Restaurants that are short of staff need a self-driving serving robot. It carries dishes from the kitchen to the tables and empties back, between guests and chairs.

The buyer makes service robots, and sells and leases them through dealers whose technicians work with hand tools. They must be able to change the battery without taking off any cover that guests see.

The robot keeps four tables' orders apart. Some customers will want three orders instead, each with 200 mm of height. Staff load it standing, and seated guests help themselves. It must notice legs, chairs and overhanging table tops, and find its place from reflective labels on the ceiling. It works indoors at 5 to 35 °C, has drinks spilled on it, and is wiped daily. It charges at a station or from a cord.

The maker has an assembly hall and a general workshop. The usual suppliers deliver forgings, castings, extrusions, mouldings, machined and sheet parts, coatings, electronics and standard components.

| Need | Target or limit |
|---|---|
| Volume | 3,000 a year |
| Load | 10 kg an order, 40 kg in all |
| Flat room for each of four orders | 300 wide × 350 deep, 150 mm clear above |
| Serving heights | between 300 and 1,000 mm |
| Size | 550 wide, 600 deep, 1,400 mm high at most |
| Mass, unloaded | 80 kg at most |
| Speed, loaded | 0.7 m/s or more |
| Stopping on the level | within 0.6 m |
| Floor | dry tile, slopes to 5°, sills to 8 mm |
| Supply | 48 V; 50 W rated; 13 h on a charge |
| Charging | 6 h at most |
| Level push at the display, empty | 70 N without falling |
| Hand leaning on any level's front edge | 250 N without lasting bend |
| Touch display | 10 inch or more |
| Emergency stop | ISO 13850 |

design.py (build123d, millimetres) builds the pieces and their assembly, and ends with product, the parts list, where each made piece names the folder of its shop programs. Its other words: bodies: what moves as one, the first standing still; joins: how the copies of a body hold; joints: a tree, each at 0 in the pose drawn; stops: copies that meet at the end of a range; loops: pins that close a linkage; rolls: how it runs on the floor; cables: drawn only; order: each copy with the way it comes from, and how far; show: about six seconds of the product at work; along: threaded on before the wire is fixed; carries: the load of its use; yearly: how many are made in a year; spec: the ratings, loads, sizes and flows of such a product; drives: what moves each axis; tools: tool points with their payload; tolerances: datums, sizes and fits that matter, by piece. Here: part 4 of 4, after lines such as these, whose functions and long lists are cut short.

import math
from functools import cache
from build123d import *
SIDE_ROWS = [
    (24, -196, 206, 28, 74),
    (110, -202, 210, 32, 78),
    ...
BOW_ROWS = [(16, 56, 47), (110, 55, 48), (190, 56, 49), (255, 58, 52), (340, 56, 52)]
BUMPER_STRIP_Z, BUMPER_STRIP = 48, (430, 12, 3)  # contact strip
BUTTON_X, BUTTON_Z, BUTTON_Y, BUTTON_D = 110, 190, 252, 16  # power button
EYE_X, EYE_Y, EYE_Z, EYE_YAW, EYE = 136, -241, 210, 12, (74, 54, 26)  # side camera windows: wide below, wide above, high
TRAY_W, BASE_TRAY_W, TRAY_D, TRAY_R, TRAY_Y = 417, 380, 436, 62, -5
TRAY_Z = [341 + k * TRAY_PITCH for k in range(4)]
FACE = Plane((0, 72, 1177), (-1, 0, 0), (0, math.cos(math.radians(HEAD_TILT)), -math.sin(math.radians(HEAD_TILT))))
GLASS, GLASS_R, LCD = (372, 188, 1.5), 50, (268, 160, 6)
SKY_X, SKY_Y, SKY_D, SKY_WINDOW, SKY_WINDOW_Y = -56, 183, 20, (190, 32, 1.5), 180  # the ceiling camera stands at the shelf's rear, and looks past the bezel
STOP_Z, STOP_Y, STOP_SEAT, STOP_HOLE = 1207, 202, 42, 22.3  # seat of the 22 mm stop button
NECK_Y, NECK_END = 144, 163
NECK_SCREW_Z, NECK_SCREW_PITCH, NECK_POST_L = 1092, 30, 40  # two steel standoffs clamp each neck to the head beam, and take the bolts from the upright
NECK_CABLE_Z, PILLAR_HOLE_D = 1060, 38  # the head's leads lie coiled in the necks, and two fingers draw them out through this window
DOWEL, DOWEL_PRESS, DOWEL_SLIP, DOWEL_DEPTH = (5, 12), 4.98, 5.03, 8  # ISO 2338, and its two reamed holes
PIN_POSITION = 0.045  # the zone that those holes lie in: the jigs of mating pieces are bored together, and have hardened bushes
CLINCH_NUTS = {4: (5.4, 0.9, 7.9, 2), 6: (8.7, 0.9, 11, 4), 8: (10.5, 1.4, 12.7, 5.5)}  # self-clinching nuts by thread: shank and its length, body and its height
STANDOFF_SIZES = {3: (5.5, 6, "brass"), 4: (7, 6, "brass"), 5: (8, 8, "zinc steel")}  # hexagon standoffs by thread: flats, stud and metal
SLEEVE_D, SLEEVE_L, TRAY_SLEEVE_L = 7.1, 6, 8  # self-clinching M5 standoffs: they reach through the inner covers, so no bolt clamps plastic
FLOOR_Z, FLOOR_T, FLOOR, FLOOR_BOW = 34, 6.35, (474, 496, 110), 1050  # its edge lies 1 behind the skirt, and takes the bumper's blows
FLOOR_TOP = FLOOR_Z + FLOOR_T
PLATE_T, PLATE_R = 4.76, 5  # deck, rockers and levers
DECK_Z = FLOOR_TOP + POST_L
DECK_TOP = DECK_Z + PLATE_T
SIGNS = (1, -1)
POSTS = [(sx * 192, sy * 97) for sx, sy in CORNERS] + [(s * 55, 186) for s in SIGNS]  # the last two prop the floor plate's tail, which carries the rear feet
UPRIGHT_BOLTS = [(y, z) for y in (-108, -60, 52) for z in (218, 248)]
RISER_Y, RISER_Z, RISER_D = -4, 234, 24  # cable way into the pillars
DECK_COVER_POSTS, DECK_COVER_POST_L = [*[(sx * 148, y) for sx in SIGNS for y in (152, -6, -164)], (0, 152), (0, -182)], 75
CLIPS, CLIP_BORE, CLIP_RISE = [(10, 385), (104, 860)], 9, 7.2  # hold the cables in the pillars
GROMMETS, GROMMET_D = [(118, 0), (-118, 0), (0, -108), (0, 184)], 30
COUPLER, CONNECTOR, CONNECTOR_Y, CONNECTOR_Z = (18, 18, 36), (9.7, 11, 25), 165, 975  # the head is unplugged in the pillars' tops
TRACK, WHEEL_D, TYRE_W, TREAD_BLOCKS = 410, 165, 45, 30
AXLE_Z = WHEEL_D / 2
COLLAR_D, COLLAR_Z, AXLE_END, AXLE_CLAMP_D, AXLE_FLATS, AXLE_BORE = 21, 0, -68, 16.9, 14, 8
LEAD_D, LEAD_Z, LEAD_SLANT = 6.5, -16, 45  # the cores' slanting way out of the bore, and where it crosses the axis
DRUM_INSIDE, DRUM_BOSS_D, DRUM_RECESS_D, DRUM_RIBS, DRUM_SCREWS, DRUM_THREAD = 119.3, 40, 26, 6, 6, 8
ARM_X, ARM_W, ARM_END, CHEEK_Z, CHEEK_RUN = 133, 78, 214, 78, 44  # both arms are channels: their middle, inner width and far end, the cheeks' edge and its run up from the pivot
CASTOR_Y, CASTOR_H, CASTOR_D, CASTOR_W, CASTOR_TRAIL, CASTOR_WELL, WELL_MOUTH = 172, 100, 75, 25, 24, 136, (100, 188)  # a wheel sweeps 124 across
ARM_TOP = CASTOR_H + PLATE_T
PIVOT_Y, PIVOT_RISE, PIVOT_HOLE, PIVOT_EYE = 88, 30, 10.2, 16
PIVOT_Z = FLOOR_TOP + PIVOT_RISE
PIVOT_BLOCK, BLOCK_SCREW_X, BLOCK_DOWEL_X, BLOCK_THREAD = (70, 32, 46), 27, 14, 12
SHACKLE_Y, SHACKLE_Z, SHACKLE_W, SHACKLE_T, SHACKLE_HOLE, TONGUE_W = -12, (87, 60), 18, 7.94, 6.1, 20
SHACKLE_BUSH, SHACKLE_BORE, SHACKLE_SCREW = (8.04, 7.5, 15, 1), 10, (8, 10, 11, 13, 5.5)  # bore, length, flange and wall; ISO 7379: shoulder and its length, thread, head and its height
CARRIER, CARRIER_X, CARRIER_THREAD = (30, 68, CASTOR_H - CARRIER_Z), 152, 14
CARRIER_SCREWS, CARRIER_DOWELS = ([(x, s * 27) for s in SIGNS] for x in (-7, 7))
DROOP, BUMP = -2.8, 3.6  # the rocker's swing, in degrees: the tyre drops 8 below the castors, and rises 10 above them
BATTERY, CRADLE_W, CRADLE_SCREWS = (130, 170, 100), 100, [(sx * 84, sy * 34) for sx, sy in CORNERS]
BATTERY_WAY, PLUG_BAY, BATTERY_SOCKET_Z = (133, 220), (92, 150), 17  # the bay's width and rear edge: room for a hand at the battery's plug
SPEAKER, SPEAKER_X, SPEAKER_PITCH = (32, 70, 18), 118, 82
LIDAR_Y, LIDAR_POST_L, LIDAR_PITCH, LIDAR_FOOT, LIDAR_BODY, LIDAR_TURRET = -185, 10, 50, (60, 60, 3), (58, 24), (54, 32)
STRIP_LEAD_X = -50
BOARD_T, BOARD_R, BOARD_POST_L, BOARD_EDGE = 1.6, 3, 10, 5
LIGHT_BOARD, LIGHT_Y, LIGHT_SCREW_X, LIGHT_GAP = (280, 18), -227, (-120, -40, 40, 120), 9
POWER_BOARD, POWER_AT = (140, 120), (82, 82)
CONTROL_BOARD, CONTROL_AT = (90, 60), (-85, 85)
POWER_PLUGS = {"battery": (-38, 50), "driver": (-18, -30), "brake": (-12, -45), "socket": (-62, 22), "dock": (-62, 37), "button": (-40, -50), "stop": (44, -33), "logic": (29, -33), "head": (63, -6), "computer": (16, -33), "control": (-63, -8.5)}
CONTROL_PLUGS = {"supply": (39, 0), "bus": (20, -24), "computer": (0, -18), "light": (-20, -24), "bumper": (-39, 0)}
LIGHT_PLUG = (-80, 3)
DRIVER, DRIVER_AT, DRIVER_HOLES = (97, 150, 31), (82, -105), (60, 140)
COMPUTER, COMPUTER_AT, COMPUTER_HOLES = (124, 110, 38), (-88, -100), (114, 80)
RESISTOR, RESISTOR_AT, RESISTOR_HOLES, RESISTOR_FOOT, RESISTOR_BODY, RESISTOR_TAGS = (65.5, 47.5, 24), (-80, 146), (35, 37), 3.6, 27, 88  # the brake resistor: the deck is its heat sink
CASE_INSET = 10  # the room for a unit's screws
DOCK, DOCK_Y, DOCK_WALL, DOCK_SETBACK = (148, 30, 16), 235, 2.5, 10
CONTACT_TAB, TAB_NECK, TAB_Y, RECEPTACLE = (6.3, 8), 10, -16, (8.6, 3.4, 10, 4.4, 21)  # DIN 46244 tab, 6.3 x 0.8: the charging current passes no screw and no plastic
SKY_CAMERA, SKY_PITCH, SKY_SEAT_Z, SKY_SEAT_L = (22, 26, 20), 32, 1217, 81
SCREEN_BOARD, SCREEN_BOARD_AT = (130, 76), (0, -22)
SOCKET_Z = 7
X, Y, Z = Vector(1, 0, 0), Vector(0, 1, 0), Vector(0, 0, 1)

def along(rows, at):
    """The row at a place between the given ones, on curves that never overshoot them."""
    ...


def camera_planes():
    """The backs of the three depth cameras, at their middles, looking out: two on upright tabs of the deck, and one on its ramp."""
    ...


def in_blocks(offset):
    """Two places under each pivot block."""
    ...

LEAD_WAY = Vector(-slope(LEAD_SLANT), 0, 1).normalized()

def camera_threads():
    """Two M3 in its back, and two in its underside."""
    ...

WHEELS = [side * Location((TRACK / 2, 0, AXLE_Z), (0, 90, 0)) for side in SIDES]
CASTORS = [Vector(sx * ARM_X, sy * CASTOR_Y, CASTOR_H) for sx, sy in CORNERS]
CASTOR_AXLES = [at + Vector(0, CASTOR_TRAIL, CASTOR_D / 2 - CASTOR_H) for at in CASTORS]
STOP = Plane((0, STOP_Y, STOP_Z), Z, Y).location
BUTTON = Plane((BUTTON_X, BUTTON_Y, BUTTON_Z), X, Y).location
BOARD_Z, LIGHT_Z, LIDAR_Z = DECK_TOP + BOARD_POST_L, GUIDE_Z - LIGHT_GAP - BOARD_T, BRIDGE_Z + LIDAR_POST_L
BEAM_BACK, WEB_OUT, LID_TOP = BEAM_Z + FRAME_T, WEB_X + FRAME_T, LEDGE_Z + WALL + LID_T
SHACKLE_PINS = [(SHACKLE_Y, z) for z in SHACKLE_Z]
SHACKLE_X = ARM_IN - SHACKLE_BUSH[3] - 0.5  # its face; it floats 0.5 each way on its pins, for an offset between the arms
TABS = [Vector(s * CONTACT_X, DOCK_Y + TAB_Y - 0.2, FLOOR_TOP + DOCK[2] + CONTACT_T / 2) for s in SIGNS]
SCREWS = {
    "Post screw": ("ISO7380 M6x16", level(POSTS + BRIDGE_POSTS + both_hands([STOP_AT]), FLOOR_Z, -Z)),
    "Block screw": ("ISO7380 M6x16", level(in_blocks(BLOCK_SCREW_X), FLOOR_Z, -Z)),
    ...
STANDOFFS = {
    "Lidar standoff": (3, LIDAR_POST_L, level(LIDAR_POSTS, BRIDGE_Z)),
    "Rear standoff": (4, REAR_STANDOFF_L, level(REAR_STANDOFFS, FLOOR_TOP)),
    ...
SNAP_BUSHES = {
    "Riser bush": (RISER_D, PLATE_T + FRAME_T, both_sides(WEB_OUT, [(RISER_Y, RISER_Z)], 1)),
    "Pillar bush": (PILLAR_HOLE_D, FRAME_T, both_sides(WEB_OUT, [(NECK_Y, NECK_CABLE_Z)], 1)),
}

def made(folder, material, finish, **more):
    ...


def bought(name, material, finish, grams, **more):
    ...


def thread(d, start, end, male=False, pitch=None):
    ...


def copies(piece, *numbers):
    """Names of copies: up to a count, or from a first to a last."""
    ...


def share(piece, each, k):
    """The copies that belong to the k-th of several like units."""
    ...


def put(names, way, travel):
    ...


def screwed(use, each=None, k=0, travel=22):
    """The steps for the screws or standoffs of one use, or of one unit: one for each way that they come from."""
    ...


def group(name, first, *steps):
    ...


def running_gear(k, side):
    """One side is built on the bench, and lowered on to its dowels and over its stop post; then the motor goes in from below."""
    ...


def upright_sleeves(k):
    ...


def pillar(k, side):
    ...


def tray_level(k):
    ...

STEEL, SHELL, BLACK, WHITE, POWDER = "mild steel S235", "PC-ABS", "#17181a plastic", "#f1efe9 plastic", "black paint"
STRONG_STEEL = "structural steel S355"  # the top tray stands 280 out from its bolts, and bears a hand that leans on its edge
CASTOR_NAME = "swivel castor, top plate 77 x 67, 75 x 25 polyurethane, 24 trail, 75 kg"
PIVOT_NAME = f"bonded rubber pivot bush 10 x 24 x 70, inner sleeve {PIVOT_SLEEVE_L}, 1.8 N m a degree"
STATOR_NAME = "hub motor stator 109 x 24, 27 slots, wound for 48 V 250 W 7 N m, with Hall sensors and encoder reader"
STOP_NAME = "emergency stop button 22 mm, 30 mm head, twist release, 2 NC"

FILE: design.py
BUTTON_NAME = "panel push button 16 mm, momentary, flush, 3 A"
SOCKET_NAME = "DC barrel socket, panel 5.5 x 2.1, M8, 60 V 5 A"
WHEEL_SIDES = ("right", "left")
HEAD_PLUGS = ("Head connector-1", "Ethernet coupler-1")
CASTOR_SIDES = ("right rear", "right front", "left rear", "left front")

pieces = {
    "Floor plate": made("floor_plate", STEEL, POWDER),
    "Front bridge": made("front_bridge", STEEL, POWDER),
    "Lidar plate": made("lidar_plate", STEEL, POWDER),
    "Cover bracket": made("cover_bracket", STEEL, POWDER),
    "Right rocker": made("rocker_right", STEEL, POWDER),
    "Left rocker": made("rocker_left", STEEL, POWDER),
    "Right lever": made("lever_right", STEEL, POWDER),
    "Left lever": made("lever_left", STEEL, POWDER),
    "Shackle": made("shackle", STEEL, "zinc steel"),
    "Deck plate": made("deck_plate", STEEL, POWDER),
    "Right upright": made("upright_right", STEEL, POWDER),
    "Left upright": made("upright_left", STEEL, POWDER),
    "Tray frame": made("tray_frame", STRONG_STEEL, POWDER),
    "Head beam": made("head_beam", STEEL, POWDER),
    "Battery cradle": made("battery_cradle", STEEL, POWDER),
    "Battery hatch": made("battery_hatch", STEEL, POWDER),
    "Service lid": made("service_lid", "aluminium 5052-H32", POWDER),
    "Axle cap": made("axle_cap", STEEL, "zinc steel"),
    "Deck post": made("deck_post", "free-cutting steel 11SMnPb30", "zinc steel"),
    "Bridge post": made("bridge_post", "free-cutting steel 11SMnPb30", "zinc steel"),
    "Stop post": made("stop_post", "aluminium 6061-T6", "aluminium"),
    "Pivot block": made("pivot_block", "aluminium 6061-T6", "aluminium"),
    "Wheel carrier": made("wheel_carrier", "aluminium 6061-T6", "aluminium"),
    "Axle": made("axle", "steel C45", "blackened steel"),
    "Drum": made("drum", "aluminium A380", "aluminium"),
    "Side plate": made("side_plate", "aluminium A380", "aluminium"),
    "Tyre": made("tyre", "rubber NR", "black rubber"),
    "Right side cover": made("side_cover_right", SHELL, WHITE),
    "Left side cover": made("side_cover_left", SHELL, WHITE),
    "Right inner cover": made("inner_cover_right", SHELL, BLACK),
    "Left inner cover": made("inner_cover_left", SHELL, BLACK),
    "Deck cover": made("deck_cover", SHELL, BLACK),
    "Front cover": made("front_cover", SHELL, BLACK),
    "Front skirt": made("front_skirt", SHELL, BLACK),
    "Rear cover": made("rear_cover", SHELL, WHITE),
    "Bumper": made("bumper", "rubber EPDM", "#38383c rubber"),
    "Light guide": made("light_guide", "PC", "#2433d8 plastic"),
    "Side window": made("side_window", "acrylic", "#c8242c plastic"),
    "Centre window": made("centre_window", "acrylic", "#0a0a0c plastic"),
    "Top window": made("top_window", "acrylic", "#0a0a0c plastic"),
    "Dock block": made("dock_block", f"{SHELL} V0", BLACK),
    "Dock contact": made("dock_contact", "brass C260", "nickel"),
    "Tray": made("tray", SHELL, BLACK),
    "Base tray": made("base_tray", SHELL, BLACK),
    "Tray pad": made("tray_pad", "silicone", "#3a3d44 rubber"),
    "Base pad": made("base_pad", "silicone", "#3a3d44 rubber"),
    "Neck": made("neck", "aluminium A380", POWDER),
    "Bezel": made("bezel", SHELL, BLACK),
    "Head shell": made("head_shell", SHELL, BLACK),
    "Power board": made("power_board", "FR4", "green plastic"),
    "Control board": made("control_board", "FR4", "green plastic"),
    "Light board": made("light_board", "FR4", "white plastic"),
    "Castor plate": bought(CASTOR_NAME, "zinc steel", "zinc steel", 153),
    "Castor fork": bought(CASTOR_NAME, "zinc steel", "zinc steel", 194),
    "Castor wheel": bought(CASTOR_NAME, "rubber", "grey", 87),
    "Stop ring": bought("rubber buffer washer 12 x 22 x 5", "rubber", "black rubber", 1.6),
    "Stop washer": bought("large or penny washer ISO7093 M6, 18 x 1.6, zinc steel", "zinc steel", "zinc steel", 2.8),
    "Pivot bush outer sleeve": bought(PIVOT_NAME, "zinc steel", "zinc steel", 72),
    "Pivot bush inner sleeve": bought(PIVOT_NAME, "zinc steel", "zinc steel", 59),
    "Pivot nut": {"bought": "ISO7040 M10"},
    "Shackle bush": bought("flanged composite bush 8 x 10 x 7.5, flange 15", "mild steel strip with sintered bronze and PTFE lining", "tin-plated steel", 2.3),
    "Shackle screw": bought("shoulder screw 8 x 10, M6, ISO 7379, stainless, with locking patch DIN 267-28", "stainless steel 304", "stainless steel", 11.1, threads=[thread(6, (0, 0, -2.6), (0, 0, -SHACKLE_SCREW[2]), True)]),
    "Shackle nut": {"bought": "ISO4032 M6"},
    **{f"{use} dowel": {"bought": "ISO2338 {}x{}".format(*DOWEL)} for use in ("Block", "Carrier")},
    "Tip foot": bought("rubber foot 25 x 20, screw hole M5, 14 kg", "rubber", "black rubber", 9.5),
    "Dock receptacle": bought("insulated quick-connect receptacle 6.3 x 0.8, spring clip crimped on 1.5 mm2, 15 A", "brass", "red plastic", 1.1),
    "Stator": bought(STATOR_NAME, "electrical steel", "steel", 760),
    "Stator windings": bought(STATOR_NAME, "copper", "copper", 420),
    "Encoder board": bought(STATOR_NAME, "FR4", "green plastic", 9),
    "Magnet ring": bought("hub motor rotor ring 121 x 110 x 24, 30 NdFeB magnets in a steel sleeve", "steel", "nickel", 360),
    "Encoder ring": bought("magnetic encoder ring 43 x 54 x 4, 4096 steps", "ferrite", "dark grey", 12),
    **{f"{use} bearing {ring} ring": {"bought": f"BEARING {size}"} for use, size in (("Drum", 6002), ("Plate", 6003)) for ring in ("inner", "outer")},  # sealed, 2RS
    "Battery": bought("lithium battery pack 13S 48 V 14 Ah, with protection board, 30 A fuse and thermistor", "PVC", "#27509c plastic", 3800),
    "Loudspeaker": bought("boxed loudspeaker 70 x 32, 4 ohm 3 W", "ABS", "black plastic", 45),
    "Charge socket": bought(SOCKET_NAME, "brass", "nickel", 4, threads=[thread(8, (0, 0, 0), (0, 0, -8), True, 1)]),
    "Socket nut": bought(SOCKET_NAME, "brass", "nickel", 0.6, threads=[thread(8, (0, 0, -2), (0, 0, -4), pitch=1)]),
    "Lidar": bought("2D lidar scanner, 20 m, 5 V 2 W, USB", "PC", "black plastic", 190),
    "Contact strip": bought("safety contact strip 12 x 3, self-adhesive, 24 V 10 mA", "rubber", "black rubber", 21),
    "Grommet": bought("rubber grommet for a 30 mm hole, 30 x 24, 5 mm panel", "rubber", "black rubber", 4),
    "Depth camera": bought("stereo depth camera module, 86 x 56 degrees, 0.1 to 1.5 m, 5 V 1.5 W, USB", "aluminium", "dark grey", 22, threads=[thread(3, at, at + way * 7) for at, way in camera_threads()]),
    "Power button body": bought(BUTTON_NAME, "stainless steel 304", "stainless steel", 13.7, threads=[thread(BUTTON_D, (0, 0, 0), (0, 0, -15), True, 1)]),
    "Power button cap": bought(BUTTON_NAME, "stainless steel 304", "stainless steel", 2.3),
    "Power button nut": bought(BUTTON_NAME, "nickel brass", "nickel", 2.4, threads=[thread(BUTTON_D, (0, 0, -2), (0, 0, -5), pitch=1)]),
    "Motor driver": bought("two-channel hub servo driver, 48 V, 15 A a channel, 30 A peak, CAN, with 12 V logic supply, quick-stop input, inrush limiter and short-circuit braking", "aluminium", "black paint", 430),
    "Computer": bought("fanless navigation computer, 12 V 15 W, with USB, Ethernet and audio amplifier", "aluminium", "aluminium", 620),
    "Brake resistor": bought("aluminium-housed brake resistor 10 ohm 100 W, with thermal fuse", "aluminium", "aluminium", 115),
    "Cover glass": bought("touch cover glass 372 x 188 x 1.5 with black mask and printed warning not to lean on the robot", "glass", "#07080b plastic", 255),
    "Glass tape": bought("double-sided acrylic foam tape 0.6, black, die cut", "foam", "black rubber", 8),
    "Display": bought("11.6 inch 1080p LCD module, 3.3 V 4 W", "glass", "#07080b plastic", 240),
    "Screen computer": bought("Android single-board computer with Wi-Fi, 12 V 6 W", "FR4", "green plastic", 85),
    "Ceiling camera": bought("infrared camera module with two 850 nm lamps, 120 degrees, 5 V 2.5 W, USB", "ABS", "black plastic", 22),
    "Stop button body": bought(STOP_NAME, "pa6", "black plastic", 14, threads=[thread(22, (0, 0, -13), (0, 0, -0.5), True, 1.5)]),
    "Stop button head": bought(STOP_NAME, "pa6", "red plastic", 9),
    "Stop button nut": bought(STOP_NAME, "pa6", "grey plastic", 4, threads=[thread(22, (0, 0, -8), (0, 0, -2), pitch=1.5)]),
    "Stop button contacts": bought(STOP_NAME, "pa6", "grey plastic", 28),
    **{use: bought(f"male-female hexagon standoff M{d} x {length} + {stud}, {metal}", metal, metal, round(0.0073 * flats ** 2 * length, 1), threads=[thread(d, (0, 0, 0), (0, 0, -stud), True), thread(d, (0, 0, length), (0, 0, length - 2.5 * d))])
       for use, (d, length, _) in STANDOFFS.items() for flats, stud, metal in [STANDOFF_SIZES[d]]},
    "Castor nut": bought("self-clinching nut M8, knurled shank, steel", "zinc steel", "zinc steel", 3.7, threads=[thread(8, (0, 0, CLINCH_NUTS[8][3]), (0, 0, -CLINCH_NUTS[8][1]), pitch=1.25)]),
    "Upright nut": {"bought": "CLINCH M6"},
    "Tray nut": {"bought": "CLINCH M4"},
    "Frame standoff": {"bought": f"STANDOFF M5x{TRAY_SLEEVE_L}"},
    "Spare standoff": {"bought": f"STANDOFF M5x{SLEEVE_L}"},
    "Beam standoff": {"bought": f"STANDOFF M5x{SLEEVE_L}"},
    "Neck sleeve": bought("self-clinching standoff 5.1 clear x 6, steel", "zinc steel", "zinc steel", 1),
    "Cable clip": bought("self-adhesive nylon cable clip 19 x 19, for 9 mm", "pa6", "white plastic", 1),
    "Battery foam": bought("self-adhesive EPDM sponge strip 110 x 20 x 9", "foam", "black rubber", 3),
    "Lid gasket": bought("self-adhesive closed-cell EPDM sponge strip 6 x 3, cut to length and joined", "foam", "black rubber", 4),
    "Lid washer": {"bought": "NYLON M4"},
    "Head connector": bought("keyed in-line connector, 6 poles, 3 mm pitch, 5 A, on an adhesive holder", "pa6", "black plastic", 8),
    "Ethernet coupler": bought("RJ45 in-line coupler, on an adhesive holder", "ABS", "black plastic", 9),
    **{use: bought(f"nylon snap bush for a {hole} mm hole, {panel:.0f} mm panel", "pa6", "black plastic", round(0.003 * hole * (panel + 4), 1), flexible=True) for use, (hole, panel, _) in SNAP_BUSHES.items()},
    "Neck bush": bought("oblong nylon snap bush for a 16 x 12 hole, 3 mm panel", "pa6", "black plastic", 0.3, flexible=True),
    **{use: {"bought": size} for use, (size, _) in SCREWS.items()},
}

bodies, joints, loops, stops, joins = {"frame": ["Floor plate-1"]}, [], [], [], []
for k, side in enumerate(WHEEL_SIDES):
    n, s, rocker, lever, shackle, wheel = k + 1, SIGNS[k], f"{side} rocker", f"{side} lever", f"{side} shackle", f"{side} wheel"
    for j, name, pin in ((2 * k, lever, 2 * k + 2), (2 * k + 1, rocker, 2 * k + 1)):
        bodies[name] = [f"{name.capitalize()}-1", *[f"{piece}-{j + 1}" for piece in ("Pivot bush inner sleeve", "Pivot screw", "Pivot nut", "Castor plate")],
                        *share("Castor nut", 4, j), *share("Castor screw", 4, j), f"Shackle screw-{pin}", f"Shackle nut-{pin}"]
        joins += [[piece, f"Pivot block-{j + 1}", "press"] for piece in (f"Pivot bush outer sleeve-{j + 1}", *share("Block dowel", 2, j))]
        joins += [[nut, f"{name.capitalize()}-1", "press"] for nut in share("Castor nut", 4, j)]
    bodies[rocker] += [f"{name}-{n}" for name in ("Wheel carrier", "Axle cap", "Axle", "Stator", "Stator windings", "Encoder board", "Drum bearing inner ring", "Plate bearing inner ring")]
    bodies[rocker] += [copy for name in ("Carrier dowel", "Carrier screw", "Cap screw") for copy in share(name, 2, k)]
    bodies[shackle] = [f"Shackle-{n}", *share("Shackle bush", 2, k)]
    bodies[wheel] = [*[f"{name}-{n}" for name in ("Drum", "Magnet ring", "Side plate", "Encoder ring", "Tyre", "Drum bearing outer ring", "Plate bearing outer ring")], *share("Drum screw", DRUM_SCREWS, k)]
    joints += [{"name": rocker, "type": "hinge", "on": "frame", "moves": rocker, "at": [s * ARM_X, -PIVOT_Y, PIVOT_Z], "axis": [1, 0, 0], "range": [DROOP, BUMP], "holds_by": "load"},  # the floor's shape sets it
               {"name": lever, "type": "hinge", "on": "frame", "moves": lever, "at": [s * ARM_X, PIVOT_Y, PIVOT_Z], "axis": [1, 0, 0]},
               {"name": shackle, "type": "hinge", "on": rocker, "moves": shackle, "at": [s * (SHACKLE_X - SHACKLE_T / 2), *SHACKLE_PINS[0]], "axis": [1, 0, 0]},
               {"name": wheel, "type": "hinge", "on": rocker, "moves": wheel, "at": [s * TRACK / 2, 0, AXLE_Z], "axis": [1, 0, 0]}]
    loops.append({"between": [shackle, lever], "at": [s * (SHACKLE_X - SHACKLE_T / 2), *SHACKLE_PINS[1]], "axis": [1, 0, 0]})
    stops += [{"joint": rocker, "at": end, "between": [f"{rocker.capitalize()}-1", ring]} for end, ring in zip((DROOP, BUMP), share("Stop ring", 2, k))]
    joins += [[bush, f"Shackle-{n}", "press"] for bush in share("Shackle bush", 2, k)] + [[ring, f"Stop post-{n}", "press"] for ring in share("Stop ring", 2, k)]
    joins += [[dowel, f"Wheel carrier-{n}", "press"] for dowel in share("Carrier dowel", 2, k)]
    joins += [[f"{a}-{n}", f"{b}-{n}", how] for a, b, how in (
        ("Stator", "Axle", "press"), ("Drum bearing outer ring", "Drum", "press"), ("Plate bearing outer ring", "Side plate", "press"),
        ("Magnet ring", "Drum", "glue"), ("Tyre", "Drum", "overmould"), ("Encoder ring", "Side plate", "glue"), ("Dock receptacle", "Dock contact", "clamp"))]
for k, side in enumerate(CASTOR_SIDES):
    swivel, wheel, carried_by = f"{side} swivel", f"{side} castor", side.replace("rear", "lever").replace("front", "rocker")
    bodies |= {swivel: [f"Castor fork-{k + 1}"], wheel: [f"Castor wheel-{k + 1}"]}
    joints += [{"name": swivel, "type": "hinge", "on": carried_by, "moves": swivel, "at": list(CASTORS[k]), "axis": [0, 0, 1]},
               {"name": wheel, "type": "hinge", "on": swivel, "moves": wheel, "at": list(CASTOR_AXLES[k]), "axis": [1, 0, 0]}]
for name, piece, place, stroke in (("stop button", "Stop button head-1", STOP, 5), ("power button", "Power button cap-1", BUTTON, 2.5)):
    bodies[name] = [piece]
    joints.append({"name": name, "type": "slide", "on": "frame", "moves": name, "at": list(place.position), "axis": [0, -1, 0], "range": [0, stroke]})  # the power button springs back; the stop button latches inside, and is turned to let go
joins += [[grommet, "Deck plate-1", "snap"] for grommet in copies("Grommet", len(GROMMETS))]
for k, upright in enumerate(("Right upright-1", "Left upright-1")):
    joins += [[f"Riser bush-{k + 1}", "Deck plate-1", "snap"], [f"Pillar bush-{k + 1}", upright, "snap"], [f"Neck bush-{k + 1}", f"Neck-{k + 1}", "snap"], [HEAD_PLUGS[k], upright, "glue"]]
    joins += [[sleeve, upright, "press"] for sleeve in upright_sleeves(k)] + [[clip, upright, "glue"] for clip in share("Cable clip", len(CLIPS), k)]
joins += [[nut, "Deck plate-1", "press"] for nut in copies("Upright nut", 2 * len(UPRIGHT_BOLTS))] + [[sleeve, "Head beam-1", "press"] for sleeve in copies("Beam standoff", 4)]
joins += [[nut, f"Tray frame-{k + 1}", "press"] for k in range(len(TRAY_Z)) for nut in share("Tray nut", 4, k)]
joins += [[strip, "Battery hatch-1", "glue"] for strip in copies("Battery foam", 2)]
joins += [[pad_name, tray, "rests"] for pad_name, tray in zip(["Base pad-1", *copies("Tray pad", 3)], ["Base tray-1", *copies("Tray", 3)])]
joins += [[a, b, "glue"] for a, b in (
    ("Side window-1", "Front cover-1"), ("Side window-2", "Front cover-1"), ("Centre window-1", "Front cover-1"), ("Top window-1", "Head shell-1"),
    ("Cover glass-1", "Glass tape-1"), ("Glass tape-1", "Bezel-1"), ("Display-1", "Cover glass-1"), ("Contact strip-1", "Front skirt-1"), ("Bumper-1", "Front skirt-1"), ("Lid gasket-1", "Service lid-1"))]

# The base's cables are plugged in before the deck cover goes on, and the pillars' leads before its lid. The head's short leads pass the necks' bushes with their plugs on,
# Service: battery, motors, castors and lidar come out from below, the lidar on its plate and with a loop of lead; the dock block draws out to the rear.
# Boards, fuses, driver and computer come out through the service lid, once the lowest tray and its frame are off. The bumper is taped on by its lands, and peels off for a new contact strip.
order = [
    {"put": ["Floor plate-1"]},
    put(copies("Deck post", len(POSTS)) + copies("Bridge post", 4) + copies("Stop post", 2), Z, 20), *screwed("Post screw"),
    put(copies("Tip foot", 4), -Z, 20), *screwed("Foot screw", travel=35),
    put(copies("Cover bracket", 2), Z, 20), *screwed("Bracket screw"), *screwed("Rear standoff"),
    group("dock", "Dock block-1", put("Charge socket-1", Y, 20), {"put": ["Socket nut-1"], "path": [[0, -12, 0], [0, 0, -20]]}, put(copies("Dock contact", 2), Z, 20), *screwed("Contact screw"), put(copies("Dock receptacle", 2), -Y, 12)),
    put("@dock", Y, 70), *screwed("Dock screw"),
    put(copies("Loudspeaker", 2), Z, 30), *screwed("Speaker screw"),
    put("Battery cradle-1", Z, 160), *screwed("Cradle screw"),
    *running_gear(0, "right"), *running_gear(1, "left"),
    *[put([f"Castor plate-{k}", f"Castor fork-{k}", f"Castor wheel-{k}"], -Z, 110) for k in range(1, 5)],
    *[{"put": [name for k in range(len(CASTORS)) for name in share("Castor screw", 2, 2 * k + j)], "path": [[0, 0, -30], [s * 6, 0, 0], [0, 0, -80]]} for j, s in enumerate(SIGNS)],  # past the axles' nuts
    put("Front bridge-1", Z, 100), *screwed("Bridge screw"),
    put("Front skirt-1", -Y, 70), *screwed("Skirt screw"), put("Contact strip-1", -Y, 60), put("Bumper-1", -Y, 110),
    group("light", "Light guide-1", put("Light board-1", -Z, 20), *screwed("Light screw")),
    *screwed("Guide standoff"), put("@light", Z, 60), *screwed("Guide screw"),
    group("deck", "Deck plate-1", *[put(share("Upright nut", len(UPRIGHT_BOLTS), k), -s * X, 10) for k, s in enumerate(SIGNS)],
          put(copies("Grommet", len(GROMMETS)), Z, 15), *[put(f"Depth camera-{k + 1}", plane.z_dir, 20) for k, plane in enumerate(camera_planes())], *screwed("Camera screw")),
    put("@deck", Z, 40), *screwed("Deck screw"),
    group("front", "Front cover-1", put(copies("Side window", 2) + ["Centre window-1"], Y, 50)),
    put("@front", -Y, 70), *screwed("Front screw"),
    group("rear", "Rear cover-1", put(["Power button body-1", "Power button cap-1"], Y, 45), put("Power button nut-1", -Y, 40)),
    put("@rear", Y, 80), *screwed("Rear screw"), *screwed("Lug screw"),
    put(["Motor driver-1", "Computer-1", "Brake resistor-1"], Z, 80), *screwed("Unit screw"), *screwed("Resistor screw"),
    *screwed("Board standoff"), put(["Power board-1", "Control board-1"], Z, 70), *screwed("Board screw"),
    *screwed("Cover standoff"), put("Deck cover-1", Z, 90),
    *pillar(0, "right"), *pillar(1, "left"), *screwed("Upright screw"),
    *[put([f"Riser bush-{n}", f"Pillar bush-{n}"], s * X, 15) for n, s in enumerate(SIGNS, 1)],
    group("lid", "Service lid-1", put("Lid gasket-1", -Z, 10)),
    put("@lid", Z, 20), put(copies("Lid washer", len(DECK_COVER_POSTS)), Z, 10), *screwed("Lid screw"),
    put("Right inner cover-1", -X, 30), put("Left inner cover-1", X, 30), *screwed("Spare screw"),
    group("screen", "Cover glass-1", put("Display-1", FACE.z_dir, 15), put("Glass tape-1", FACE.z_dir, 15)),
    group("face", "Bezel-1", put("@screen", -FACE.z_dir, 20)),
    group("shell", "Head shell-1", put(["Stop button body-1", "Stop button head-1"], Y, 50), put("Stop button nut-1", -Y, 20), put("Stop button contacts-1", -Y, 20), {"put": ["Top window-1"], "path": [[0, 0, 3], [0, 90, 0]]}),
    group("head", "Head beam-1", *[put(share("Beam standoff", 2, k), -s * X, 15) for k, s in enumerate(SIGNS)],
          *screwed("Screen standoff"), put("Screen computer-1", FACE.z_dir, 20), *screwed("Screen screw"), put("Ceiling camera-1", Z, 20), *screwed("Ceiling screw"),
          put("@face", -FACE.z_dir, 40), *screwed("Bezel screw"), put("@shell", Y, 180), *screwed("Shell screw"),
          *[step for n, s in enumerate(SIGNS, 1) for step in (put(f"Neck-{n}", s * X, 60), put(f"Neck bush-{n}", s * X, 55))], *screwed("Neck standoff", travel=55)),
    put("@head", Z, 100), *screwed("Neck screw"),  # the pillars' bevelled tips lead the necks in, and their seats carry the head until it is bolted
    *[step for k in range(len(TRAY_Z)) for step in tray_level(k)],
    put("Right side cover-1", X, 50), put("Left side cover-1", -X, 50), *screwed("Pillar screw", travel=60), *screwed("Side screw"),
    group("lidar", "Lidar plate-1", *screwed("Lidar standoff"), put("Lidar-1", Z, 20), *screwed("Lidar screw")),
    put("@lidar", -Z, 180), *screwed("Lidar plate screw", travel=100),
    group("hatch", "Battery hatch-1", put(copies("Battery foam", 2), Z, 10)),
    put("Battery-1", -Z, 120), put("@hatch", -Z, 20), *screwed("Hatch screw"),
]


def cable(d, colour, *points):
    """A cable through points, each with its direction and, off the frame, its body."""
    return {"d": d, "finish": f"{colour} rubber", "through": [[(*body, "frame")[0], list(at), list(Vector(way).normalized())] for at, way, *body in points]}


def twin(d, across, *points):
    """A red and a black wire side by side; across is the way from one to the other at their start."""
    before, apart = Vector(points[0][1]).normalized(), []
    for _, way in points:
        way = Vector(way).normalized()
        across, before = across - (before + way) * (across.dot(way) / (1 + before.dot(way))), way
        apart.append(across * (d / 2 + 0.3))
    return [cable(d, colour, *[(Vector(at) + step * s, way) for (at, way), step in zip(points, apart)]) for s, colour in zip(SIGNS, ("red", "black"))]


def plug(board, plugs, name, high=7):
    """The top of a plug on the power or the control board."""
    return board[0] + plugs[name][0], board[1] + plugs[name][1], BOARD_Z + BOARD_T + high


def power_plug(name, high=7):
    return plug(POWER_AT, POWER_PLUGS, name, high)


def control_plug(name):
    return plug(CONTROL_AT, CONTROL_PLUGS, name)


def through_deck(k, dx, dy, way):
    """Straight through a grommet, up or down."""
    x, y = GROMMETS[k]
    return [((x + dx, y + dy, DECK_Z + PLATE_T / 2 + step * way.Z), way) for step in (-5, 5)]


def clipped(s, k, dy):
    y, z = CLIPS[k]
    return [((s * (WEB_OUT + CLIP_RISE), y + dy, z + step), Z) for step in (-4, 4)]


def up_pillar(s, dy, size):
    """Through the riser and up the pillar to the head's connector."""
    return [((s * 200, RISER_Y + dy, RISER_Z - 4), s * X), ((s * 212, RISER_Y + dy, RISER_Z - 2), (s, 0, 0.4)), ((s * 228, RISER_Y + dy, RISER_Z + 30), Z),
            *clipped(s, 0, dy), ((s * 226 + 1.5 * dy, 58, 620), (0, 0.3, 1)), *clipped(s, 1, -dy), ((s * (WEB_OUT + size[0] / 2), CONNECTOR_Y - dy, CONNECTOR_Z), Z)]

def to_head(s, dy, size):
    """From the head's connector through the neck."""
    return [((s * (WEB_OUT + size[0] / 2), CONNECTOR_Y - dy, CONNECTOR_Z + size[2]), Z), ((s * 229, NECK_Y + 8 - dy, 1038), (0, -0.4, 1)), ((s * 213, NECK_Y - dy, NECK_CABLE_Z + 4), (-s, 0, 0.7)),
            ((s * 172, NECK_Y - dy, NECK_SCREW_Z), -s * X), ((s * 156, NECK_Y - dy, NECK_SCREW_Z), -s * X)]


def in_head(u, v, w):
    return tuple(FACE.from_local_coords((u, v, w)))


def to_motor(k, side):
    """Down through a grommet, in a loop past the rocker's tail, and along the axle's bore."""
    s, body = SIGNS[k], f"{side} rocker"
    return [*through_deck(k, s * 3, 0, -Z), ((s * 119, 50, 122), -Z), ((s * 115, 22, 86), (0, -1, -0.2), body), ((s * (TRACK / 2 + AXLE_END), 0, AXLE_Z), s * X, body), ((s * (TRACK / 2 + SHEATH_END), 0, AXLE_Z), s * X, body)]


def motor_cores(k, side):
    """From the end of the sheath through the slanting hole: three phases to the windings, and the signal lead to the encoder board."""
    wheel, across = Plane(WHEELS[k]), Y.cross(LEAD_WAY)
    placed = lambda at, way: (tuple(wheel.from_local_coords(at)), wheel.from_local_coords(way) - wheel.origin, f"{side} rocker")
    spoke = lambda degrees: X.rotate(Axis.Z, degrees)
    cores = []
    for colour, u, v, degrees, reach, z in (("yellow", 1, -1, 160, 36.5, -12.8), ("green", -1, -1, 173, 36.5, -12.8), ("blue", -1, 1, 187, 36.5, -12.8), ("grey", 1, 1, 222, 33, -13.6)):
        apart, out = Y * (-v * CORE_APART), spoke(degrees)
        points = [(Z * SHEATH_END + X * (u * CORE_APART) + apart, Z), (Z * (LEAD_Z - 4) + X * (u * CORE_APART) + apart, Z), *[(Z * LEAD_Z + LEAD_WAY * run + across * (u * CORE_APART) + apart, LEAD_WAY) for run in (4, 13)],
                  (spoke((degrees + 180) / 2) * 20 + Z * (u - 4), spoke(degrees) - Z * 0.5), (out * reach + Z * z, out - Z * 0.2)]
        cores.append(cable(CORE_D, colour, *[placed(at, way) for at, way in points]))
    return cores


def from_dock(dx):
    """Along the floor, and up behind the battery's plug."""
    return [((dx - 12, 176, FLOOR_TOP + SOCKET_Z), -Y), ((dx - 18, 130, 84), Z), ((dx - 18, 130, 112), Z), *through_deck(3, dx - 5, -dx, Z), ((dx - 18, 156, 232), (0, -1, 0.3))]


SHEATH_END, CORE_D, CORE_APART = -28, 1.8, 1  # the motor's lead gets its plug's housing once it is through the axle
DRIVER_Y, DRIVER_Z = DRIVER_AT[1] + DRIVER[1] / 2 - CASE_INSET, DECK_TOP + 12  # its terminals look to the rear
PORT_Y, PORT_Z = [COMPUTER_AT[1] + s * COMPUTER[1] / 2 for s in SIGNS], DECK_TOP + 22  # the computer's rear and front ports
SCREEN_PORT = [(u, SCREEN_BOARD_AT[1], BEAM_BACK + BOARD_POST_L + 7) for u in (-64, 64)]
SCREEN_HEADER = (SCREEN_BOARD_AT[1] + 31, BEAM_BACK + BOARD_POST_L + BOARD_T + 5)
STRIP_Y = along(SIDE_ROWS, BUMPER_STRIP_Z)[0] - along(BOW_ROWS, BUMPER_STRIP_Z)[0]
EYES = [plane.from_local_coords((0, 0, 0)) for plane in camera_planes()]
USB_MOUTH = 13  # in front of the socket's pins
STOP_TERMINAL = (19, STOP_Y - 39, STOP_Z - 5)

# Rails
#   48 V: battery, 30 A at most, through the power board's 20 A fuse. Dock and socket each charge it through a 5 A fuse and a diode of their own, so neither is ever live from the other.
#   48 V drive: 14 A peak to the motor driver, through two 80 V transistor switches in series; braking current flows back to the battery through their diodes.
#     The stop button's first contact drops one switch after 1.2 s. The control board drops the other, and so does a plugged-in charger. It reads the rail, and finds a switch that has failed shut.
#     What a full or cut-off pack won't take goes to the brake resistor: a chopper holds the rail under 58 V, with 5.8 A or 330 W against 140 W of hardest braking, and 60 W down a 5 degree slope.
#   12 V base: converter U1, 3 A, of which computer, USB, loudspeakers, the driver's logic and the stop loop take 2.5. 12 V head: converter U2, 3 A, of which the head and U3 take 1.3. Each has a 2 A fuse before it and a suppressor after it.
#   5 V: converter U3, 0.5 A, of which control board and light board take 0.3.
#   5 V USB: from the computer for lidar and depth cameras, 1.3 A; from the screen computer for the ceiling camera and its lamps, 0.5 A.
#   0 V is tied to the chassis at one place: the power board's plated screw hole.
# Loads
#   Hub motors with Hall sensors and encoders: motor driver, 15 A a channel, one hybrid cable each through the axle. The motors brake electrically; there is no fan.
#   Control board: USB from the computer, through a serial bridge; it carries speed commands, odometry and the state of bumper, buttons and battery.
#   Motor driver: CAN from the control board; its logic runs on 12 V base, which no stop cuts. Contact strip and light board: control board. Loudspeakers: computer. Display and touch glass: screen computer.
# Stop: the button's second contact opens the driver's quick-stop input. It brakes at 0.8 m/s2, from full speed in 1 s and 0.4 m, and then shorts the windings.
#   It never pulls away or brakes harder than that, and on a slope it pulls away at 0.3 m/s2; at any load the castors stay down to 1.6 m/s2 in pulling away, and 2.1 in braking.
# On and off: the power button starts both converters, and the control board holds them on. A second press, or a flat battery, only asks: the control board brakes to a stand,
#   has both computers halt, waits for the USB supply to go, opens its drive switch, and lets go. While its inertial unit finds a slope, it stays on and holds the wheels.
cables = [
    cable(7, "red", ((0, BATTERY[1] / 2 + 6, FLOOR_TOP + BATTERY_SOCKET_Z), Y), ((0, 104, FLOOR_TOP + BATTERY_SOCKET_Z), Y), ((12, 130, 88), Z), ((12, 130, 112), Z), *through_deck(3, 5, 0, Z), ((5, 184, 220), Z),
          ((26, 158, 249), (1, -1.3, 0)), (power_plug("battery", 15), -Z)),  # battery
    cable(7, "red", (power_plug("driver", 15), Z), ((74, 28, 246), -Y), ((74, -2, 228), (0, -1, -1)), ((74, DRIVER_Y, DRIVER_Z + 5), -Y)),  # drive supply
    cable(6, "black", ((104, DRIVER_Y, DRIVER_Z + 8), Y), ((110, -16, DRIVER_Z + 12), (0.4, 1, 0)), *to_motor(0, "right")),  # right motor
    cable(6, "black", ((54, DRIVER_Y, DRIVER_Z - 2), Y), ((30, -6, DRIVER_Z - 2), -X), ((-96, 0, DRIVER_Z + 16), -X), *to_motor(1, "left")),  # left motor
    *[core for k, side in enumerate(WHEEL_SIDES) for core in motor_cores(k, side)],
    cable(4, "orange", ((0, DOCK_Y + 2, FLOOR_TOP + SOCKET_Z), -Y), ((0, 216, FLOOR_TOP + SOCKET_Z), -Y), *from_dock(0), ((-6, 112, 238), (1, -0.6, 0)), (power_plug("socket"), -Z)),  # charge socket
    *[cable(2.6, colour, (tab - Y * RECEPTACLE[4], -Y), ((s * 30 - 4, 186, 56), (-s, 0.1, 0)), *from_dock(s * 3.6), ((2, 128 + s * 2, 232), (1, -0.6, 0)), (Vector(power_plug("dock")) + Y * s * 2, -Z))
      for s, tab, colour in zip(SIGNS, TABS, ("red", "black"))],  # dock contacts
    *twin(1.6, X, ((BUTTON_X + 2, BUTTON_Y - 30, BUTTON_Z + 1), (0, -0.3, 1)), ((104, 190, 226), (-0.2, -1, 0.1)), ((84, 130, 240), (-0.4, -1, 0)), ((48, 56, 238), (-0.3, -1, -0.1)), (power_plug("button"), -Z)),  # power button
    *[cable(2.6, colour, (Vector(power_plug("brake", 10)) + X * s * 2.5, Z), ((54 + s * 3, 62, 256), (-1, 1, 0)), ((s * 3, 116, 256), (-1, 0.5, 0)), *way, ((RESISTOR_AT[0] + s * RESISTOR_TAGS / 2, RESISTOR_AT[1], DECK_TOP + RESISTOR[2] / 2), -Z))
      for s, colour, way in ((1, "black", []), (-1, "red", [((-100, 140, 242), (-1, 0.2, -0.2))]))],  # brake resistor
    cable(4, "yellow", (power_plug("stop"), Z), ((132, 34, 234), (1, -0.7, 0)), *up_pillar(1, -2.3, CONNECTOR)),  # stop loop, two channels
    cable(4, "yellow", *to_head(1, -2.3, CONNECTOR), ((90, 155, 1140), (-0.5, 0.1, 1)), ((45, STOP_TERMINAL[1], STOP_TERMINAL[2]), -X), (STOP_TERMINAL, -X)),
    cable(4, "red", (power_plug("head"), Z), ((156, 54, 234), (0.5, -1, 0)), *up_pillar(1, 2.3, CONNECTOR)),  # head supply
    cable(4, "red", *to_head(1, 2.3, CONNECTOR), ((110, 122, 1112), (-1, -0.9, 0.8)), (in_head(*SCREEN_PORT[0]), -X)),
    cable(5, "blue", ((-136, PORT_Y[0], PORT_Z + 6), Y), ((-168, -14, RISER_Z - 4), (-1, 0.5, 0)), *up_pillar(-1, 0, COUPLER)),  # Ethernet
    cable(5, "blue", *to_head(-1, 0, COUPLER), ((-110, 122, 1112), (1, -0.9, 0.8)), (in_head(*SCREEN_PORT[1]), X)),
    cable(3, "yellow", (power_plug("logic"), Z), ((106, 26, 242), (-0.3, -1, 0)), ((92, -10, 236), (-0.3, -1, -0.6)), ((89, DRIVER_Y, DRIVER_Z + 10), -Y)),  # the driver's logic supply and quick stop
    cable(4, "red", (power_plug("computer"), Z), ((92, 28, 228), (-0.6, -1, -0.2)), ((56, 16, 220), -X), ((-36, -14, 228), (-0.5, -1, -0.2)), ((-45, PORT_Y[0], PORT_Z), -Y)),  # computer supply
    cable(5, "grey", (power_plug("control"), Z), ((-14, 80, 238), (-1, 0.1, 0)), (control_plug("supply"), -Z)),  # control supply, power hold, drive enable and sensing
    cable(3, "green", (control_plug("bus"), Z), ((-40, 42, 244), (1, -0.7, 0)), ((38, -6, 236), (0.3, -1, -0.6)), ((40, DRIVER_Y, DRIVER_Z + 10), -Y)),  # CAN
    cable(4, "grey", (Vector(control_plug("computer")) - Y * USB_MOUTH, -Y), ((-85, 24, 214), -Y), ((-80, -14, PORT_Z + 4), -Y), ((-78, PORT_Y[0], PORT_Z + 4), -Y)),  # USB to the control board
    *twin(1.6, X, (control_plug("light"), Z), ((-112, 20, 240), (-0.2, -1, 0)), *through_deck(1, -3, -7, -Z), ((-120, -36, 150), -Y), ((-104, -130, 134), -Y), ((-92, -204, 129), (0.4, -1, 0)),
          ((LIGHT_PLUG[0], LIGHT_Y + LIGHT_PLUG[1], LIGHT_Z - 6), Z)),  # light board
    *twin(1.6, Y, (control_plug("bumper"), Z), ((-118, 40, 248), (0.2, -1, 0)), ((-111, -8, 228), -Z), *through_deck(1, 5, -7, -Z), ((-96, -60, 132), (0.2, -1, -0.4)), ((-70, -98, 112), (0.6, -0.3, -1)), ((STRIP_LEAD_X, -140, BUMPER_STRIP_Z), -Y), ((STRIP_LEAD_X, STRIP_Y + 1, BUMPER_STRIP_Z), -Y)),  # contact strip
    cable(4, "black", ((0, LIDAR_Y + LIDAR_BODY[0] / 2, LIDAR_Z + 10), Y), ((22, -132, 136), X), ((66, -132, 136), X), ((82, -116, 142), (0, 1, 0.3)), ((64, -102, 152), -X), ((26, -104, 158), (-1, 0, 0.3)),
          *through_deck(2, 0, 0, Z), ((-6, -88, 224), (-0.3, 1, 0)), ((-36, -78, PORT_Z), -X)),  # lidar, with its service loop
    cable(3, "black", (tuple(EYES[0]), -camera_planes()[0].z_dir), ((88, -194, EYE_Z), -X), ((-16, -192, 204), -X), ((-50, PORT_Y[1], PORT_Z), Y)),  # depth cameras
    cable(3, "black", (tuple(EYES[1]), -camera_planes()[1].z_dir), ((-106, PORT_Y[1], PORT_Z), Y)),
    cable(3, "black", (tuple(EYES[2]), -camera_planes()[2].z_dir), ((-22, -206, 214), (-1, 0.3, 0)), ((-62, -194, PORT_Z), (-1, 0.5, 0)), ((-80, PORT_Y[1], PORT_Z), Y)),
    *twin(1.4, Y, ((SPEAKER_X - 13, 24, FLOOR_TOP + SPEAKER[2]), Z), ((104, 24, 120), Z), *through_deck(0, -5, 5, Z), ((100, 10, 208), -X), ((-30, 12, 202), -X), ((-62, PORT_Y[0], PORT_Z - 10), -Y)),  # loudspeakers
    *twin(1.4, Y, ((13 - SPEAKER_X, 24, FLOOR_TOP + SPEAKER[2]), Z), ((-104, 24, 120), Z), *through_deck(1, -2, 8, Z), ((-132, -8, 216), (0, -1, 0)), ((-110, PORT_Y[0], PORT_Z - 10), -Y)),
    cable(3, "black", ((SKY_X + 6, SKY_Y - SKY_CAMERA[1] / 2, SKY_SEAT_Z + 6), -Y), ((-32, 140, 1222), (1, -0.3, -0.3)), (in_head(20, *SCREEN_HEADER), -FACE.z_dir)),  # ceiling camera
    cable(1, "orange", (in_head(-20, 42, GLASS[2] + LCD[2]), FACE.z_dir), (in_head(-20, 42, 34), FACE.z_dir), (in_head(-20, 26, 48), -FACE.y_dir), (in_head(-20, *SCREEN_HEADER), -FACE.z_dir)),  # display ribbon
]


PIN_HOLES = {
    "Floor plate": (DOWEL_SLIP, [(x, y, FLOOR_T / 2) for x, y in in_blocks(BLOCK_DOWEL_X)]),
    "Pivot block": (DOWEL_PRESS, [(s * BLOCK_DOWEL_X, 0, DOWEL_DEPTH / 2) for s in SIGNS]),
    "Wheel carrier": (DOWEL_PRESS, [(x, y, CARRIER[2] - DOWEL_DEPTH / 2) for x, y in CARRIER_DOWELS]),
    **{f"{side.capitalize()} rocker": (DOWEL_SLIP, [(s * (CARRIER_X + x), y, (CASTOR_H + ARM_TOP) / 2) for x, y in CARRIER_DOWELS]) for side, s in zip(WHEEL_SIDES, SIGNS)},
}

product = {
    "name": "Restaurant serving robot",
    "yearly": 3000,
    "pieces": pieces,
    "bodies": bodies,
    "joins": joins,
    "joints": joints,
    "loops": loops,
    "stops": stops,
    "drives": [{"joint": f"{side} wheel", "by": [f"Stator-{k + 1}", f"Magnet ring-{k + 1}"], "rated": 7, "peak": 18, "speed": 600} for k, side in enumerate(WHEEL_SIDES)],
    "rolls": {"along": [0, -1, 0], "wheels": [*[[f"{side} wheel", f"Tyre-{k + 1}"] for k, side in enumerate(WHEEL_SIDES)], *[[f"{side} castor", f"Castor wheel-{k + 1}"] for k, side in enumerate(CASTOR_SIDES)]]},
    "tools": [{"on": tray, "at": [0, TRAY_Y, z], "payload_kg": 10} for tray, z in zip(["Base tray-1", *copies("Tray", 3)], TRAY_Z)],
    "carries": [{"on": [tray], "newtons": 100} for tray in ["Base tray-1", *copies("Tray", 3)]],
    "tolerances": {name: {"features": [{"at": list(at), "d": d, "size": "H7", "position": PIN_POSITION} for at in places]} for name, (d, places) in PIN_HOLES.items()},
    "cables": cables,
    "order": order,
    "show": [
        {"move": {"power button": 2.5}, "light": True, "seconds": 0.4},
        {"move": {"power button": 0}, "seconds": 0.2},
        {"move": {"roll": 500}, "seconds": 1.2},
        {"move": {"roll": 600, "right rocker": BUMP, "left rocker": BUMP}, "seconds": 0.3, "steady": True},
        {"move": {"roll": 700, "right rocker": 0, "left rocker": 0}, "seconds": 0.3, "steady": True},
        {"move": {"roll": 1100}, "seconds": 1.2},
        {"move": {"roll": 1040, **{f"{side} swivel": 180 for side in CASTOR_SIDES}}, "seconds": 1},
        {"move": {"roll": 0}, "seconds": 2.2},
    ],
    "spec": {"size": [500, 527, 1266], "grams": 63000, "volts": 48, "watts": 50, "run_hours": 13},  # 50 W is the rated power; the battery's 672 Wh last 13.4 h at it
}
